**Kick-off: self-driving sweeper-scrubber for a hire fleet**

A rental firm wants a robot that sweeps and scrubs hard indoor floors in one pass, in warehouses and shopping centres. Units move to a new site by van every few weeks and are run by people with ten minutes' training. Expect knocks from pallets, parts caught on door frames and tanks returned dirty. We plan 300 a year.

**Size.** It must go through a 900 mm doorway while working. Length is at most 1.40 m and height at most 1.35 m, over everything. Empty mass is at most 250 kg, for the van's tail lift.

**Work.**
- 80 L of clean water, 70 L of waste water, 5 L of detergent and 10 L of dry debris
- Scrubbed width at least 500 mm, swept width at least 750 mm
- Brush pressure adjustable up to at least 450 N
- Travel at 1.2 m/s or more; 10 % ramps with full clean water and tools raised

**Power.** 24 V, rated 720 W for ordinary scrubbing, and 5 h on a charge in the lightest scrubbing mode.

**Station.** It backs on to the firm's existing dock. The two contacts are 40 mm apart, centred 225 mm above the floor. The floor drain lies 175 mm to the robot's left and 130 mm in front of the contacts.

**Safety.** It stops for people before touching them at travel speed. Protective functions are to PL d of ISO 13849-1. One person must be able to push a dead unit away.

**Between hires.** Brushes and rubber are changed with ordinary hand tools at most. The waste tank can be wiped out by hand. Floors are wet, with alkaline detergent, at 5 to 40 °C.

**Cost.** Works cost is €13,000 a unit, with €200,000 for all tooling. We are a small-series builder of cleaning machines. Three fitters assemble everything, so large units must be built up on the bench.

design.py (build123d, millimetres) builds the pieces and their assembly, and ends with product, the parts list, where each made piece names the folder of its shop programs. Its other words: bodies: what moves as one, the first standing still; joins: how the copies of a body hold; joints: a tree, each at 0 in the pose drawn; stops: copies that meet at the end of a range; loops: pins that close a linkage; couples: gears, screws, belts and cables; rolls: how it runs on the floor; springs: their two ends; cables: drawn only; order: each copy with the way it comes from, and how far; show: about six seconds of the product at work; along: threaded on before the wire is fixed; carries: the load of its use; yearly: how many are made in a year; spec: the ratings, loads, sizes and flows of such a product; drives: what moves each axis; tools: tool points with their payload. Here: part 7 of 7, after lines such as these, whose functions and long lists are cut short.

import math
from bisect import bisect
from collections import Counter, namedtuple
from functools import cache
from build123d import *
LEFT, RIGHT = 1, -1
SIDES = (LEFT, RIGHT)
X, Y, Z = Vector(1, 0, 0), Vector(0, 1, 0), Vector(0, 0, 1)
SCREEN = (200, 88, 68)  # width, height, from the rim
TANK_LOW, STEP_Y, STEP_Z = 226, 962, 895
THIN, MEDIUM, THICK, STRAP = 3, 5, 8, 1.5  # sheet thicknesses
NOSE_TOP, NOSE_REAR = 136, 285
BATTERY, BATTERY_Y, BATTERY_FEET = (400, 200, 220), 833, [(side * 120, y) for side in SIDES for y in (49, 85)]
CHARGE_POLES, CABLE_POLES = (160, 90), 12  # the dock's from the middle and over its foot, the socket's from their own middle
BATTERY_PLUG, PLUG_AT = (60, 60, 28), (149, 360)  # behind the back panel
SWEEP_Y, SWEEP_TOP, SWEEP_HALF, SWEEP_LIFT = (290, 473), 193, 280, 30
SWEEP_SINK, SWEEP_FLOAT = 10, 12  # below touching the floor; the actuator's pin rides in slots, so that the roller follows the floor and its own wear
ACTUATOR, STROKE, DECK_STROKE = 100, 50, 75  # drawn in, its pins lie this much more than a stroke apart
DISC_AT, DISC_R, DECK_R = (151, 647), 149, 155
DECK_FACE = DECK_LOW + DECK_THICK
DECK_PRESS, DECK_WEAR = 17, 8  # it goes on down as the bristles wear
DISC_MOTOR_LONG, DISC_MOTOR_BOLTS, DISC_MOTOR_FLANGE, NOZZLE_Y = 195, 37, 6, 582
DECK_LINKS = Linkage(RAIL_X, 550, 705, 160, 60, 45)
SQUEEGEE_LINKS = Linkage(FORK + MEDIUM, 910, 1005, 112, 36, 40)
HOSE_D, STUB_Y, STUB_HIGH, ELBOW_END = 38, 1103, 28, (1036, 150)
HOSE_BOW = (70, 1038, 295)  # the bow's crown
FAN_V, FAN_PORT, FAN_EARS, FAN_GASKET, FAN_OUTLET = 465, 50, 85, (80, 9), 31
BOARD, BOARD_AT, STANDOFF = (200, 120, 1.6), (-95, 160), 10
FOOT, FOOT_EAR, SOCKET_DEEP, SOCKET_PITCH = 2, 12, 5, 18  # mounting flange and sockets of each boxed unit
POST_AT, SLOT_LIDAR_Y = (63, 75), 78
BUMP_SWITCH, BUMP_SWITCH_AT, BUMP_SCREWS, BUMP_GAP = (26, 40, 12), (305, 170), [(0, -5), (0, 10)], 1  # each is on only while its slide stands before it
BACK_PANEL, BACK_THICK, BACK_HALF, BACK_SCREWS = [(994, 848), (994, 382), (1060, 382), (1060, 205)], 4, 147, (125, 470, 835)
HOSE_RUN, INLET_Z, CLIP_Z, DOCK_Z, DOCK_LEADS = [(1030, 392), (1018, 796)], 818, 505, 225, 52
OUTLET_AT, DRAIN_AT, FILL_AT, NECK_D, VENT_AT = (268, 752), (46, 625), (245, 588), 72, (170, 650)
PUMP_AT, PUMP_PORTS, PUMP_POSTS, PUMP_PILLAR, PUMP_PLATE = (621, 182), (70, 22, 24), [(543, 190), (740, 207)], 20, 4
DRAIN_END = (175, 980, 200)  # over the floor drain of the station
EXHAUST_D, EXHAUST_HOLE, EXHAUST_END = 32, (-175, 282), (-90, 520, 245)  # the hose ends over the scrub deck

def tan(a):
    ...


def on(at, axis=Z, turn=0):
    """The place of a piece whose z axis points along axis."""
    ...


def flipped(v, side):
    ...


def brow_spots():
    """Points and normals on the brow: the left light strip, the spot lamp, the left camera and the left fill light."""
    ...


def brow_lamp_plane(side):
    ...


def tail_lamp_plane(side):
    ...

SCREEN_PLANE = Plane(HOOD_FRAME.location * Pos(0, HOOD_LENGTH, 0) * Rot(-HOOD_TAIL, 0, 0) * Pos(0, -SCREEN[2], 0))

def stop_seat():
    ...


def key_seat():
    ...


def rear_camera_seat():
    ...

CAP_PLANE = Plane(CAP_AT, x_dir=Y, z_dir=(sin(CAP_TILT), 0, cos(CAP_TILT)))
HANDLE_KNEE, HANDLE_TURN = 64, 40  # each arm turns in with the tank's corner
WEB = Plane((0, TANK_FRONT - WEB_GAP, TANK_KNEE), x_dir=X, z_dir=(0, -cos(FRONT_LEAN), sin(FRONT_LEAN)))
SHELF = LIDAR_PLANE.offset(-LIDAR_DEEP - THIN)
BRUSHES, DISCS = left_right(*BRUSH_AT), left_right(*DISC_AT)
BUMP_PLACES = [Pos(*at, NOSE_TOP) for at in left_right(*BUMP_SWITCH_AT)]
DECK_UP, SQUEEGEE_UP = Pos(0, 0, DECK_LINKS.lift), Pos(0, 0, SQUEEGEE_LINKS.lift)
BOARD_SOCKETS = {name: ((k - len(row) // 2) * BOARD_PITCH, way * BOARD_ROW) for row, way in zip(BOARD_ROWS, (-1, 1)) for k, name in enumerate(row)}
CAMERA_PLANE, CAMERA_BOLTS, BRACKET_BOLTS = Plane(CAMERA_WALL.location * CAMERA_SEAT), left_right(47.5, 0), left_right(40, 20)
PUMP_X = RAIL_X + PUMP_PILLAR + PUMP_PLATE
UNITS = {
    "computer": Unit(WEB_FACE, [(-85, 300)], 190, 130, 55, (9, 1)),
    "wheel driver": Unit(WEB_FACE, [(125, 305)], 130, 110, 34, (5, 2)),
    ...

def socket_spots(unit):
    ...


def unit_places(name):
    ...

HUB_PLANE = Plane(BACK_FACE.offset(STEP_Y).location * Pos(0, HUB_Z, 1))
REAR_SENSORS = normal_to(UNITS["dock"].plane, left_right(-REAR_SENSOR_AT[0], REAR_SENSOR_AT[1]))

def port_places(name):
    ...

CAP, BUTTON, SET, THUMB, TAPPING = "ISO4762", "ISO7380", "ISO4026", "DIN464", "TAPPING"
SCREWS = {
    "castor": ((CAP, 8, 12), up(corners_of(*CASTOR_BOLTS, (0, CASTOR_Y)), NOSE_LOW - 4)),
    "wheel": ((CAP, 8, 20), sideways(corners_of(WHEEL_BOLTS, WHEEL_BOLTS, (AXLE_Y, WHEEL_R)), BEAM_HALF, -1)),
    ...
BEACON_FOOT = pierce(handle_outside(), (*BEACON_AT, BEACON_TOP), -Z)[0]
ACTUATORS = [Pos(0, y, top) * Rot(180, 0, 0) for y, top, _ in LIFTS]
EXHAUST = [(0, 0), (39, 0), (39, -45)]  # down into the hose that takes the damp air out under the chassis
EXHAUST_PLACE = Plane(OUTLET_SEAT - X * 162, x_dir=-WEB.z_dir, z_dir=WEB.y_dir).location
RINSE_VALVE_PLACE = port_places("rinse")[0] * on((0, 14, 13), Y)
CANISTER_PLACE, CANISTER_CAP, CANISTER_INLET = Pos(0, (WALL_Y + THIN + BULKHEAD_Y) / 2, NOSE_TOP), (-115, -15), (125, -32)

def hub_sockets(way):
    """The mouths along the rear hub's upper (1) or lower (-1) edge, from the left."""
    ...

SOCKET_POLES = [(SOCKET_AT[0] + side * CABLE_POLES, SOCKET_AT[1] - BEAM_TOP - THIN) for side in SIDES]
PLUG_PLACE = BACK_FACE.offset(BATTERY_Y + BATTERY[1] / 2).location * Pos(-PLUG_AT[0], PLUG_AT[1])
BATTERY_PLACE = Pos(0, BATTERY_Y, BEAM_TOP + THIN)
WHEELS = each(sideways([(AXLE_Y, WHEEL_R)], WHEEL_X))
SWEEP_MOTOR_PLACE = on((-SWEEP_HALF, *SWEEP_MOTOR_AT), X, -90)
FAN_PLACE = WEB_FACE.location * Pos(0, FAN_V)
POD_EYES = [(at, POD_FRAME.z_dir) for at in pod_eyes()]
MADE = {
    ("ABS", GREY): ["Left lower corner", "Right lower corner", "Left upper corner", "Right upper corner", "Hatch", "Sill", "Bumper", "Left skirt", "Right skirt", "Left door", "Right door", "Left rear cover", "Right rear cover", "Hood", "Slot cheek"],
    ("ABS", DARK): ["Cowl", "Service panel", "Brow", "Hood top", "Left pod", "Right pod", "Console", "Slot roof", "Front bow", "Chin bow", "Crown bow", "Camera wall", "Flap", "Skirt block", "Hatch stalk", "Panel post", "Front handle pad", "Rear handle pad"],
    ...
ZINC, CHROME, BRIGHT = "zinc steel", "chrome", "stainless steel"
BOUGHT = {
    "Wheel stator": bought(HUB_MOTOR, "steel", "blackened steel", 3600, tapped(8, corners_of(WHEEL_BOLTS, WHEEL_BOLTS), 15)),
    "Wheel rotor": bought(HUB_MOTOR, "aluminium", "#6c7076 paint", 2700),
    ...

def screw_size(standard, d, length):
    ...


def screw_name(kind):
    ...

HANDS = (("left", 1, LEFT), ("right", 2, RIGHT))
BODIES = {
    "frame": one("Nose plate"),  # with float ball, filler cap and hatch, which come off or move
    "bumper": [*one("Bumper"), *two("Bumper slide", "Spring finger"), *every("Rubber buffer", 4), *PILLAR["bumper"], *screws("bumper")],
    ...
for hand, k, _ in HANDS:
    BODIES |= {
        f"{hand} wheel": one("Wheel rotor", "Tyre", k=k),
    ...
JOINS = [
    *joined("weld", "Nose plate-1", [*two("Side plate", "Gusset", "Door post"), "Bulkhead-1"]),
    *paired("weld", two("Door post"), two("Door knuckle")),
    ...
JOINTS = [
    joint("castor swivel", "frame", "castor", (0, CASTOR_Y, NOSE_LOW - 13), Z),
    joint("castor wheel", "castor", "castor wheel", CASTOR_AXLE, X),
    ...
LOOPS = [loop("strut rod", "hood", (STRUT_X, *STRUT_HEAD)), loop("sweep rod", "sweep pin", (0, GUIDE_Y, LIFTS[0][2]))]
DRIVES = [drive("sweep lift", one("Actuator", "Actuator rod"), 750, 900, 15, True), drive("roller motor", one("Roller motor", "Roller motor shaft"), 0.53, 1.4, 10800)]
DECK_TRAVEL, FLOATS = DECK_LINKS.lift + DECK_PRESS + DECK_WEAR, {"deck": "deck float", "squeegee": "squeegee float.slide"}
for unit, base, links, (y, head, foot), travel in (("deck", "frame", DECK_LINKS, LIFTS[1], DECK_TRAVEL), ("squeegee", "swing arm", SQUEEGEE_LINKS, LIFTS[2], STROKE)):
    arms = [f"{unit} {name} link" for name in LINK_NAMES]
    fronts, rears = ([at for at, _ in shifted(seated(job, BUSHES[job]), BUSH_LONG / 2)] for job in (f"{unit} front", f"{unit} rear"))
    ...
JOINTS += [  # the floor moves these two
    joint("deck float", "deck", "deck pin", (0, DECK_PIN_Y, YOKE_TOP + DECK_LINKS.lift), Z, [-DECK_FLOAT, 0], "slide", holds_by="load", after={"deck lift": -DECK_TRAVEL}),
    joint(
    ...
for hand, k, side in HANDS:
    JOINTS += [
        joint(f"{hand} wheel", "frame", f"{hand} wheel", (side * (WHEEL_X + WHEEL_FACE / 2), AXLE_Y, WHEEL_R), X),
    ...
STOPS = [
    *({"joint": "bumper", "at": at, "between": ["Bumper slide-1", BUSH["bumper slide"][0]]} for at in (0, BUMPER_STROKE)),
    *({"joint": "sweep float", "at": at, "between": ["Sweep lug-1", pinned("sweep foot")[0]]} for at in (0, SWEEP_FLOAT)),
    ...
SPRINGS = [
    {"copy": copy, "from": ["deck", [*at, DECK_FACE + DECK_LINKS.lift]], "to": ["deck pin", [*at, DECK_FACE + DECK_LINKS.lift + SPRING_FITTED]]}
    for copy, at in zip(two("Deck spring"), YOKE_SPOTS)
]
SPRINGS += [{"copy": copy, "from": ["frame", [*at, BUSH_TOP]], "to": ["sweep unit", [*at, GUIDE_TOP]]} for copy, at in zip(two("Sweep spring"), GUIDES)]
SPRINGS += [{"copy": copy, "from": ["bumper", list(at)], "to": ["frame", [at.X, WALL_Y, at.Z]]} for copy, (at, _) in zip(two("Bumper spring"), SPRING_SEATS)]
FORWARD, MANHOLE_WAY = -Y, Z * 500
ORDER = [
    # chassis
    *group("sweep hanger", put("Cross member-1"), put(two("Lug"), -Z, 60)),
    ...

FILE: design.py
# ======== Cables and hoses
# The ties that hold them every 200 mm and the clips on the hose ends are left out
# Rails
#   24 V keyed: battery (25.6 V, 120 Ah, with a fuse of its own), its plug, main fuse 80 A, distribution block. It feeds the control board, the safety relay with its sensors, the rear hub and the converter.
#     The key switch works the battery's output, so that with the key off nothing outside the battery is live; its second contact tells the computer to shut down first.
#   24 V switched: two contactors (100 A) in series. They feed the wheel driver (2 x 20 A, on 10 mm2), three brush drivers (15 A each), the fan (17 A) and the board's motor stages (12 A), each through its own fuse.
#     The controller holds the whole to 75 A at any time.
#   12 V, 10 A: the converter. It feeds the computer, and through it the top lidar and the screen; the cameras take 5 V over USB.
#   Charging, 50 A: the dock contacts and the socket each have a fused port on the battery, which is dead until it meets a charger. A plug in the socket closes its pilot contact, and that bars driving.
# Run time: 90 % of the 3072 Wh are used, 2765 Wh. The rated power and the longest run belong to different modes.
#   Light scrubbing: the discs at 250 N and 170 rpm give 155 W and draw 195; with the fan's 170 W, travel 100 W and electronics 70 W that is 535 W, and 5.2 h.
#   With the discs at 270 rpm (310 W drawn): 650 W, 4.3 h. At the rated 720 W, 3.8 h; sweeping as well (820 W), 3.4 h; at the full 550 N and full suction (1400 W), 2 h.
# Drivers and inputs
#   Wheel motors with their encoders and spring brakes: the wheel driver, which passes both encoders on to the safety relay. Disc and roller motors with their Hall sensors: a brush driver each.
#   Side brush motors and the three actuators with their Hall feedback: a bridge of 3.6 A each on the control board.
#   Pumps, water valve, the safety relay's enable and front lights: low-side switches on the board. Each water pump has a fuse of 2 A there; dosing pump, valve and each light have 0.5 A.
#   Fan: its own driver, with speed from the board.
#   Drain and rinse valves, level switches, key switch, pilot contact, tail lights, beacon, side and rear cameras and ultrasonic sensors: the rear hub.
#   Stop button, slot lidar and both bump switches: two channels each to the safety relay. It drops both contactors, which cuts every drive and lets the brakes fall in,
#     checks their mirror contacts before each start, and reports to the board. It heeds the lidar's field whenever the encoders show more than the crawl.
#     After a bump, once the wheels stand, it closes the contactors again for backing off: with the bumper pressed it allows only reverse, at 0.1 m/s for 2 s at most.
#     Nothing overrides the stop button. Without power, the lever behind each wheel frees its brake.
#   Brake releases: each opens a switch inside its motor, in series with the brake's coil. The wheel driver tests both coils, and drives neither wheel while one is open.
def leaving(place, at=(0, 0, 0), way=Z):
    """Where a lead leaves a piece, and its direction."""
    plane = Plane(place)
    return plane.from_local_coords(at), plane.from_local_coords(way) - plane.origin


def on_unit(name, at, way=Z, copy=0):
    return leaving(unit_places(name)[copy], at, way)


def socket(name, k, copy=0):
    unit = UNITS[name]
    return on_unit(name, (*socket_spots(unit)[k], unit.high - SOCKET_DEEP), copy=copy)


def board(name):
    return leaving(WEB.location * Pos(*BOARD_AT, STANDOFF), (*BOARD_SOCKETS[name], BOARD[2]))


def behind(seat, depth, side=LEFT, aside=0):
    """The back of a lamp, sensor or switch that sits in a cover."""
    return leaving(on(*(flipped(v, side) for v in seat)), (0, aside, -depth), -Z)


def pole(spot, side=LEFT):
    return leaving(BATTERY_PLACE, (side * spot[0], BATTERY[1] / 2 + 6, spot[1]), Y)


def pump_port(side, level):
    """The upper (1) port draws, the lower (-1) delivers."""
    end, apart, high = PUMP_PORTS
    return Vector(side * (PUMP_X + high), PUMP_AT[0] + end, PUMP_AT[1] + level * apart), Y


def brow_light_end(side, aside):
    return leaving(brow_lamp_plane(side).location, (0, aside, -12), -Z)


def bump_end(k):
    return leaving(BUMP_PLACES[k], (0, 5 - BUMP_SWITCH[1] / 2, BUMP_SWITCH[2]))


def hub_end(way, k, aside=0):
    at, axis = hub_sockets(way)[k]
    return leaving(HUB_PLANE.location, at - axis * SOCKET_DEEP + X * aside, axis)


def plug_end(k):
    return leaving(PLUG_PLACE, (-BATTERY_PLUG[0] / 2, 20 - 14 * k, BATTERY_PLUG[2] - 8), -X)


def cable(d, finish, start, end, corners=(), body="frame", riding=1, straight=None):
    """Straight runs between the corners, with bends of three diameters; the first corners ride on the body at the start."""
    first, last = straight or (3 * d + 3, 3 * d + 3)
    at = [start[0], start[0] + start[1] * first, *map(Vector, corners), end[0] + end[1] * last, end[0]]
    ways = [(b - a).normalized() for a, b in zip(at, at[1:])]
    through = [[body, at[0], ways[0]]]
    for k, (corner, a, b) in enumerate(zip(at[1:], ways, ways[1:])):
        reach = max(3 * d * tan(a.get_angle(b) / 2), 1)
        through += [[body if k < riding else "frame", corner + way * step, way] for way, step in ((a, -reach), (b, reach))]
    through.append(["frame", at[-1], ways[-1]])
    return {"d": d, "finish": finish, "through": [[name, [round(c, 1) for c in p], [round(c, 3) for c in way]] for name, p, way in through]}


def squeegee_hose():
    """From the elbow out to the bow's crown and back to the hole in the back panel, in two S-bends."""
    foot, crown, hole = Vector(0, *ELBOW_END) + Z * SQUEEGEE_LINKS.lift, Vector(HOSE_BOW), Vector(0, HOSE_RUN[0][0], BACK_PANEL[1][1])
    out, back = (((a + b) / 2, (way := (b - a).normalized()) * 2 * way.Z - Z) for a, b in ((foot, crown), (crown, hole)))
    through = [("squeegee", foot, Z), ("squeegee", *out), ("frame", crown, Z), ("frame", *back), ("frame", hole, Z), ("frame", Vector(0, *HOSE_RUN[0]), Z)]
    return {"d": HOSE_D, "finish": POWER, "through": [[name, list(at), [round(c, 3) for c in way]] for name, at, way in through]}


PLUS, POWER, SIGNAL, WATER = "red rubber", "black rubber", "grey rubber", "blue rubber"
CABLES = [
    # supply
    cable(8, PLUS, plug_end(0), on_unit("fuse", (-22, 0, 30)), [(206, 623, 384), (170, 168, 390)]),
    cable(8, PLUS, on_unit("fuse", (22, 0, 30)), socket("bus", 3), [(142, 204, 493)]),
    cable(8, POWER, plug_end(1), socket("bus", 1), [(205, 626, 369), (181, 210, 379), (181, 189, 429)]),
    cable(7, PLUS, on_unit("contactor", (12, 0, 58)), socket("bus", 2), [(100, 193, 467)]),
    cable(7, PLUS, on_unit("contactor", (-12, 0, 58)), on_unit("contactor", (-12, 0, 58), copy=1)),
    cable(7, PLUS, on_unit("contactor", (12, 0, 58), copy=1), socket("bus", 4), [(13, 189, 517)]),
    cable(7, PLUS, on_unit("socket", (5, -2, -36), -Z), pole(SOCKET_POLES[1])),
    cable(7, POWER, on_unit("socket", (-5, -2, -36), -Z), pole(SOCKET_POLES[0])),
    cable(3, SIGNAL, on_unit("socket", (0, 7, -36), -Z), hub_end(-1, 4), [(-100, 980, 380), (-16, 980, 560)]),
    cable(3, SIGNAL, behind(key_seat(), 12, aside=-3), leaving(PLUG_PLACE, (0, 20, BATTERY_PLUG[2])), [(76, 1010, 889), (140, 977, 831)]),
    cable(7, PLUS, on_unit("dock", (DOCK_LEADS, 0, -8), -Z), pole(CHARGE_POLES, RIGHT)),
    cable(7, POWER, on_unit("dock", (-DOCK_LEADS, 0, -8), -Z), pole(CHARGE_POLES)),
    cable(8, PLUS, socket("wheel driver", 4), socket("bus", 11), [(177, 227, 591)]),
    cable(8, POWER, socket("wheel driver", 3), socket("bus", 9), [(162, 216, 593)]),
    cable(6, POWER, socket("brush driver", 1), socket("bus", 10)),
    cable(6, POWER, socket("brush driver", 0, 1), socket("bus", 12)),
    cable(6, POWER, socket("brush driver", 1, 2), socket("bus", 8)),
    cable(7, POWER, leaving(FAN_PLACE, (14, 0, 110)), socket("bus", 13), [(126, 233, 924)]),
    cable(5, POWER, socket("converter", 1), socket("bus", 7), [(138, 194, 494)]),
    cable(6, POWER, board("supply"), socket("bus", 6), [(0, 227, 519)]),
    cable(5, POWER, socket("converter", 0), socket("computer", 8)),
    # wheels, brushes and lifts
    cable(10, POWER, leaving(WHEELS[0], (0, 0, 12), -Z), socket("wheel driver", 2), [(189, 710, 175), (134, 689, 365), (161, 195, 365), (137, 226, 571)]),
    cable(10, POWER, leaving(WHEELS[1], (0, 0, 12), -Z), socket("wheel driver", 0), [(-237, 798, 127), (-162, 701, 179), (-158, 695, 369), (-156, 241, 368), (-166, 167, 582)]),
    cable(7, POWER, leaving(DECK_UP, (*DISCS[0], DECK_FACE + DISC_MOTOR_LONG)), socket("brush driver", 1, 1), [(75, 560, 345), (178, 440, 348), (164, 202, 371), (158, 230, 541)], "deck"),  # both discs' leads lie in a slack bow
    cable(7, POWER, leaving(DECK_UP, (*DISCS[1], DECK_FACE + DISC_MOTOR_LONG)), socket("brush driver", 0), [(-70, 560, 345), (-143, 440, 362), (-143, 172, 362)], "deck"),
    cable(6, POWER, leaving(SWEEP_MOTOR_PLACE, (0, 0, 110)), socket("brush driver", 0, 2), [(-153, 498, 298), (-168, 236, 332), (-157, 231, 548), (-124, 243, 559)], "sweep unit"),
    cable(5, POWER, leaving(Pos(*BRUSHES[0], NOSE_TOP + 117)), board("left side brush"), [(141, 168, 505)]),
    cable(5, POWER, leaving(Pos(*BRUSHES[1], NOSE_TOP + 117)), board("right side brush"), [(-174, 220, 395)]),
    cable(5, POWER, leaving(ACTUATORS[0], (60, 0, 29), X), board("sweep lift"), [(77, 264, 368), (-146, 267, 349), (-136, 203, 361), (-122, 164, 564)]),
    cable(5, POWER, leaving(ACTUATORS[1], (60, 0, 29), X), board("deck lift"), [(157, 584, 374), (158, 215, 375), (85, 211, 511)], "deck actuator"),
    cable(5, POWER, leaving(ACTUATORS[2], (38, 0, 102)), board("squeegee lift"), [(80, 980, 200), (108, 947, 240), (108, 947, 386), (-208, 947, 386), (-204, 276, 373), (-102, 217, 393)], "squeegee actuator", 2),  # a loop, then over the mast
    # pumps, valve and fan
    cable(4, POWER, on_unit("solution pump", (-58, 0, 36), -X), board("solution pump"), [(262, 548, 217), (231, 580, 217), (230, 580, 283), (228, 151, 278), (168, 136, 329), (119, 196, 544)]),
    cable(4, POWER, on_unit("rinse pump", (-58, 0, 36), -X), board("rinse pump"), [(-262, 548, 217), (-231, 580, 217), (-230, 580, 290), (-228, 195, 290), (-205, 195, 302), (-89, 165, 345)]),
    cable(3, POWER, on_unit("dosing pump", (0, -17, 20), -Y), board("dosing pump"), [(-76, 220, 470), (-28, 202, 573)]),
    cable(4, POWER, on_unit("valve", (0, 0, 55)), board("valve"), [(-23, 170, 499)]),
    cable(3, SIGNAL, leaving(FAN_PLACE, (-14, 0, 110)), board("fan"), [(-16, 239, 691)]),
    # safety relay
    cable(4, POWER, on_unit("contactor", (24, 0, 30), X), socket("relay", 0), [(-95, 213, 493)]),
    cable(4, POWER, on_unit("contactor", (24, 0, 30), X, 1), socket("relay", 4), [(-79, 227, 515)]),
    cable(3, POWER, socket("relay", 7), board("contactor"), [(-13, 220, 530)]),
    cable(4, SIGNAL, socket("relay", 6), board("stop"), [(-57, 237, 618)]),
    cable(3, SIGNAL, socket("relay", 5), board("bumper"), [(-112, 242, 622)]),
    cable(4, SIGNAL, socket("wheel driver", 5), socket("relay", 11), [(23, 215, 706), (11, 262, 596)]),
    cable(5, SIGNAL, leaving(Pos(0, SLOT_LIDAR_Y, NOSE_TOP), (-14, 28, 22), Y), socket("relay", 8), [(-187, 125, 157), (-182, 163, 154), (-178, 156, 292), (-116, 148, 349), (-105, 202, 483)]),
    # CAN and USB
    cable(4, SIGNAL, socket("computer", 6), board("computer"), [(-43, 235, 655)]),
    cable(4, SIGNAL, socket("brush driver", 2, 2), board("drivers"), [(-26, 247, 554)]),
    cable(4, SIGNAL, socket("brush driver", 3, 2), socket("brush driver", 2)),
    cable(4, SIGNAL, socket("brush driver", 3), socket("brush driver", 3, 1), [(141, 257, 628)]),
    cable(4, SIGNAL, socket("brush driver", 2, 1), socket("wheel driver", 1)),
    cable(4, SIGNAL, plug_end(2), board("battery"), [(207, 941, 348), (205, 713, 348), (138, 576, 380), (142, 225, 385), (-16, 162, 430)]),
    cable(5, SIGNAL, hub_end(-1, 6), board("hub"), [(-215, 980, 660), (-232, 976, 383), (-232, 213, 383), (-232, 213, 529), (-163, 214, 529)]),
    cable(4, SIGNAL, hub_end(-1, 7), socket("computer", 0), [(-212, 973, 680), (-226, 978, 386), (-227, 176, 384), (-231, 207, 512), (-184, 213, 581)]),
    # front sensors and lights
    cable(5, SIGNAL, leaving(SHELF.offset(THIN).location, (-32.5, 0, 15), -X), socket("computer", 2), [(-113, 231, 1015), (-113, 231, 707)]),
    cable(5, SIGNAL, leaving(Pos(0, SLOT_LIDAR_Y, NOSE_TOP), (0, 28, 10), Y), socket("computer", 1), [(-168, 127, 150), (-177, 158, 172), (-148, 229, 407), (-166, 219, 481)]),
    cable(4, SIGNAL, leaving(CAMERA_PLANE.location, way=-Z), socket("computer", 5), [(0, 222, 830)]),
    cable(3, SIGNAL, behind(brow_spots()[2], 13), socket("computer", 7), [(-18, 244, 918), (-21, 240, 706)]),
    cable(3, SIGNAL, behind(brow_spots()[2], 13, RIGHT), socket("computer", 4), [(-109, 232, 950), (-109, 232, 710)]),
    cable(3, SIGNAL, bump_end(0), socket("relay", 3), [(180, 153, 172), (168, 150, 300), (120, 140, 450)]),
    cable(3, SIGNAL, bump_end(1), socket("relay", 1), [(-196, 156, 170), (-158, 141, 301), (-132, 175, 393)]),
    cable(3, POWER, behind(brow_spots()[1], 14), board("spot"), [(-54, 228, 700)]),
    cable(3, POWER, brow_light_end(RIGHT, -6), board("brow lights"), [(-118, 229, 1001), (-118, 229, 682)]),
    cable(3, POWER, brow_light_end(LEFT, 6), brow_light_end(RIGHT, 6)),
    cable(3, POWER, behind(brow_spots()[3], 13, RIGHT, -3), board("fill lights"), [(-49, 241, 850), (-49, 244, 664)]),
    cable(3, POWER, behind(brow_spots()[3], 13), behind(brow_spots()[3], 13, RIGHT, 3)),
    # hood: both leads pass close by the hinge
    cable(5, SIGNAL, leaving(SCREEN_PLANE.location, (-60, -SCREEN[1] / 2, -9), -Y), socket("computer", 3), [(-178, 445, 1022), (-178, 339, 1047), (-169, 235, 681)], "hood", 2),
    cable(4, SIGNAL, behind(stop_seat(), 38), socket("relay", 2), [(-100, 445, 1022), (-168, 344, 1050), (-167, 224, 664)], "hood", 3),
    # pods, beacon and the rear
    cable(3, SIGNAL, behind(POD_EYES[0], 13), hub_end(1, 1), [(291, 798, 966), (281, 924, 993), (246, 974, 1018), (209, 1027, 1019), (134, 1083, 1032), (6, 1086, 1032), (8, 1046, 1002), (23, 1032, 932), (44, 985, 838)]),
    cable(3, SIGNAL, behind(POD_EYES[0], 13, RIGHT), hub_end(1, 6), [(-292, 778, 962), (-286, 928, 1000), (-151, 1077, 1036), (-1, 1087, 1037), (-4, 1057, 1005), (-23, 1019, 906), (-35, 982, 830)]),
    cable(3, SIGNAL, behind(POD_EYES[2], 13, LEFT, 3), hub_end(1, 2), [(290, 902, 1001), (210, 1025, 1016), (124, 1080, 1041), (-29, 1083, 1034), (14, 1063, 1021), (11, 1043, 954), (32, 986, 836)]),

    cable(3, SIGNAL, behind(POD_EYES[2], 13, RIGHT, 3), hub_end(1, 5), [(-287, 820, 973), (-284, 923, 1005), (-145, 1082, 1029), (-13, 1090, 1032), (6, 1053, 1017), (-21, 1016, 897), (-30, 987, 845)]),
    cable(3, SIGNAL, behind(POD_EYES[1], 13), behind(POD_EYES[2], 13, LEFT, -3)),
    cable(3, SIGNAL, behind(POD_EYES[1], 13, RIGHT), behind(POD_EYES[2], 13, RIGHT, -3)),
    cable(3, POWER, leaving(Pos(BEACON_FOOT) * Rot(0, 0, HANDLE_TURN), (0, 6, -24), Y), hub_end(1, 3), [(136, 1084, 1025), (4, 1084, 1024), (3, 1058, 1030), (-33, 1015, 897), (-46, 977, 836)]),
    cable(3, SIGNAL, behind(key_seat(), 12, aside=3), hub_end(1, 0), [(66, 980, 852)]),
    cable(3, SIGNAL, behind(rear_camera_seat(), 13), hub_end(1, 4), [(-15, 1021, 906), (-33, 972, 832)]),
    cable(3, SIGNAL, behind(REAR_SENSORS[0], 13), hub_end(-1, 2), [(60, 1020, 372), (12, 980, 380), (10, 980, 690)]),
    cable(3, SIGNAL, behind(REAR_SENSORS[1], 13), hub_end(-1, 3), [(-86, 991, 368), (15, 966, 631)]),
    cable(3, POWER, leaving(RINSE_VALVE_PLACE, (42, 0, 24), X), hub_end(1, 8), [(-135, 975, 800)]),
    cable(3, POWER, leaving(tail_lamp_plane(LEFT).location, (0, 0, -6), -Z), hub_end(-1, 0), [(150, 980, 708)]),
    cable(3, POWER, leaving(tail_lamp_plane(RIGHT).location, (0, 0, -6), -Z), hub_end(-1, 8), [(-150, 980, 708)]),
    cable(2, PLUS, leaving(port_places("high switch")[0], (0, 2, 8)), hub_end(1, 7, -2)),
    cable(2, POWER, leaving(port_places("high switch")[0], (0, -2, 8)), hub_end(1, 7, 2), [(-85, 970, 801)]),
    cable(2, PLUS, leaving(port_places("low switch")[0], (0, 2, 8)), hub_end(-1, 5, 2), [(-78, 978, 665)]),
    cable(2, POWER, leaving(port_places("low switch")[0], (0, -2, 8)), hub_end(-1, 5, -2), [(-67, 966, 638)]),
    cable(3, POWER, leaving(port_places("drain")[0], (0, -58, 40), -Y), hub_end(-1, 1), [(37, 976, 696)]),
    # hoses: scrubbing water, detergent, rinsing, drain, exhaust and suction
    *(cable(10, WATER, leaving(at, (0, 36, 22), Y), pump_port(side, 1), straight=(8, 8)) for at, side in zip(port_places("outlet"), SIDES)),
    cable(10, WATER, pump_port(LEFT, -1), on_unit("valve", (34, 0, 18), X), [(228, 762, 160), (228, 815, 180), (228, 815, 300), (228, 160, 300), (152, 140, 345)], straight=(19, 33)),
    cable(8, WATER, leaving(DECK_UP, (DISC_AT[0], NOZZLE_Y, DECK_FACE + 26)), on_unit("valve", (12, -26, 18), -Y), [(151, 582, 294), (145, 231, 328)], "deck"),
    cable(8, WATER, leaving(DECK_UP, (-DISC_AT[0], NOZZLE_Y, DECK_FACE + 26)), on_unit("valve", (-12, -26, 18), -Y), [(-145, 575, 294), (-151, 240, 328)], "deck"),
    cable(4, WATER, leaving(CANISTER_PLACE, (*CANISTER_CAP, 186)), on_unit("dosing pump", (-12, -32, 44), -Y), [(-60, 178, 335), (-52, 186, 353)]),
    cable(4, WATER, on_unit("dosing pump", (12, -32, 44), -Y), on_unit("valve", (-34, 0, 18), -X), [(6, 216, 319)]),
    cable(14, WATER, on_unit("filler", (0, -27, -23), -Y), leaving(CANISTER_PLACE, (*CANISTER_INLET, 197)), [(170, 200, 423)], straight=(45, 35)),
    cable(10, WATER, pump_port(RIGHT, -1), leaving(RINSE_VALVE_PLACE, (0, 0, 60)), [(-228, 762, 160), (-228, 930, 340), (-226, 996, 370), (-200, 1007, 538)], straight=(19, 33)),
    cable(24, POWER, leaving(port_places("drain")[0], (0, 40, 56), Y), (Vector(DRAIN_END), Z), [(47, 976, 479)]),
    cable(EXHAUST_D, POWER, leaving(EXHAUST_PLACE, (0, *EXHAUST[-1]), -Z), (Vector(EXHAUST_END), Vector(-2, -3, 1).normalized()), [(-193, 251, 570), (-172, 133, 254), (-177, 391, 288)]),
    squeegee_hose(),
]


def tools(sweep, deck, squeegee):
    """The three lifts; what a stroke goes past the floor is taken up by its float."""
    floats = {"sweep float": max(-sweep, 0), FLOATS["deck"]: min(deck + DECK_LINKS.lift, 0), FLOATS["squeegee"]: min(squeegee + SQUEEGEE_LINKS.lift, 0)}
    return {"sweep lift": sweep, "deck lift": deck, "squeegee lift": squeegee, **floats}


LIFTED, LANDED, PRESSED = tools(SWEEP_LIFT, 0, 0), tools(0, -DECK_LINKS.lift, -SQUEEGEE_LINKS.lift), tools(-SWEEP_SINK, -DECK_LINKS.lift - DECK_PRESS, -STROKE)


def cleaning(seconds, roll, swing):
    """Where wheels and brushes stand after so many seconds of work."""
    turns = {"side brush": 660 * seconds, "disc": 1620 * seconds}
    return {**PRESSED, "roll": roll, "squeegee swing": swing, "roller motor": 10800 * seconds, **{f"{hand} {brush}": angle for hand, _, _ in HANDS for brush, angle in turns.items()}}


FLOWS = [
    {"of": "water", "bar": 0.05, "in": list(CAP_PLANE.offset(-20).origin), "out": [*OUTLET_AT, TANK_LOW - 15], "bore": 6},  # from the filler to the solution pump's hose
    {"of": "air", "bar": 0.2, "in": [0, HOSE_RUN[0][0], HOSE_RUN[0][1] + 10], "out": list(WEB.from_local_coords((0, FAN_V, 20))), "bore": 15},  # up the suction hose, through the waste tank and into the fan
]

product = {
    "name": "Autonomous sweeper-scrubber",
    "yearly": 300,
    "pieces": {
        **{name: {"folder": name.lower().replace(" ", "_"), "material": material, "finish": finish} for (material, finish), names in MADE.items() for name in names},
        **{screw_name(kind): {"bought": f"{kind[0]} {screw_size(*kind)}", "finish": "blackened steel" if kind[0] in (BUTTON, TAPPING) else BRIGHT} for kind, _ in SCREWS.values()},
        **BOUGHT,
    },
    "bodies": BODIES,
    "joins": JOINS,
    "joints": JOINTS,
    "stops": STOPS,
    "loops": LOOPS,
    "springs": SPRINGS,
    "couples": [{"follows": "roller", "drive": "roller motor", "between": ["Large pulley-1", "Small pulley-1"], "belt": "Belt-1"}],
    "drives": DRIVES,
    "tools": [{"on": "Clean tank-1", "at": [0, 620, 480], "payload_kg": 80}, {"on": "Waste tank-1", "at": [0, 660, 770], "payload_kg": 70}],
    "carries": [{"on": ["Clean tank-1"], "newtons": 785}, {"on": ["Waste tank-1"], "newtons": 690}],
    "rolls": {"along": list(FORWARD), "wheels": [["castor wheel", "Castor wheel-1"], *([f"{hand} wheel", f"Tyre-{k}"] for hand, k, _ in HANDS)]},
    "cables": CABLES,
    "order": ORDER,
    "show": [
        {"light": True, "seconds": 0.3},
        {"move": LANDED, "seconds": 0.9},
        {"move": PRESSED, "seconds": 0.4},
        {"move": cleaning(1.5, 450, 10), "seconds": 1.5, "steady": True},
        {"move": cleaning(3, 900, -10), "seconds": 1.5, "steady": True},
        {"move": {**LANDED, "squeegee swing": 0}, "seconds": 0.4},
        {"move": LIFTED, "seconds": 0.9},
        {"move": tools(0, 0, 0), "seconds": 0.5},
    ],
    "spec": {"grams": 220000, "volts": 24, "watts": 720, "run_hours": 5, "flows": FLOWS},
}
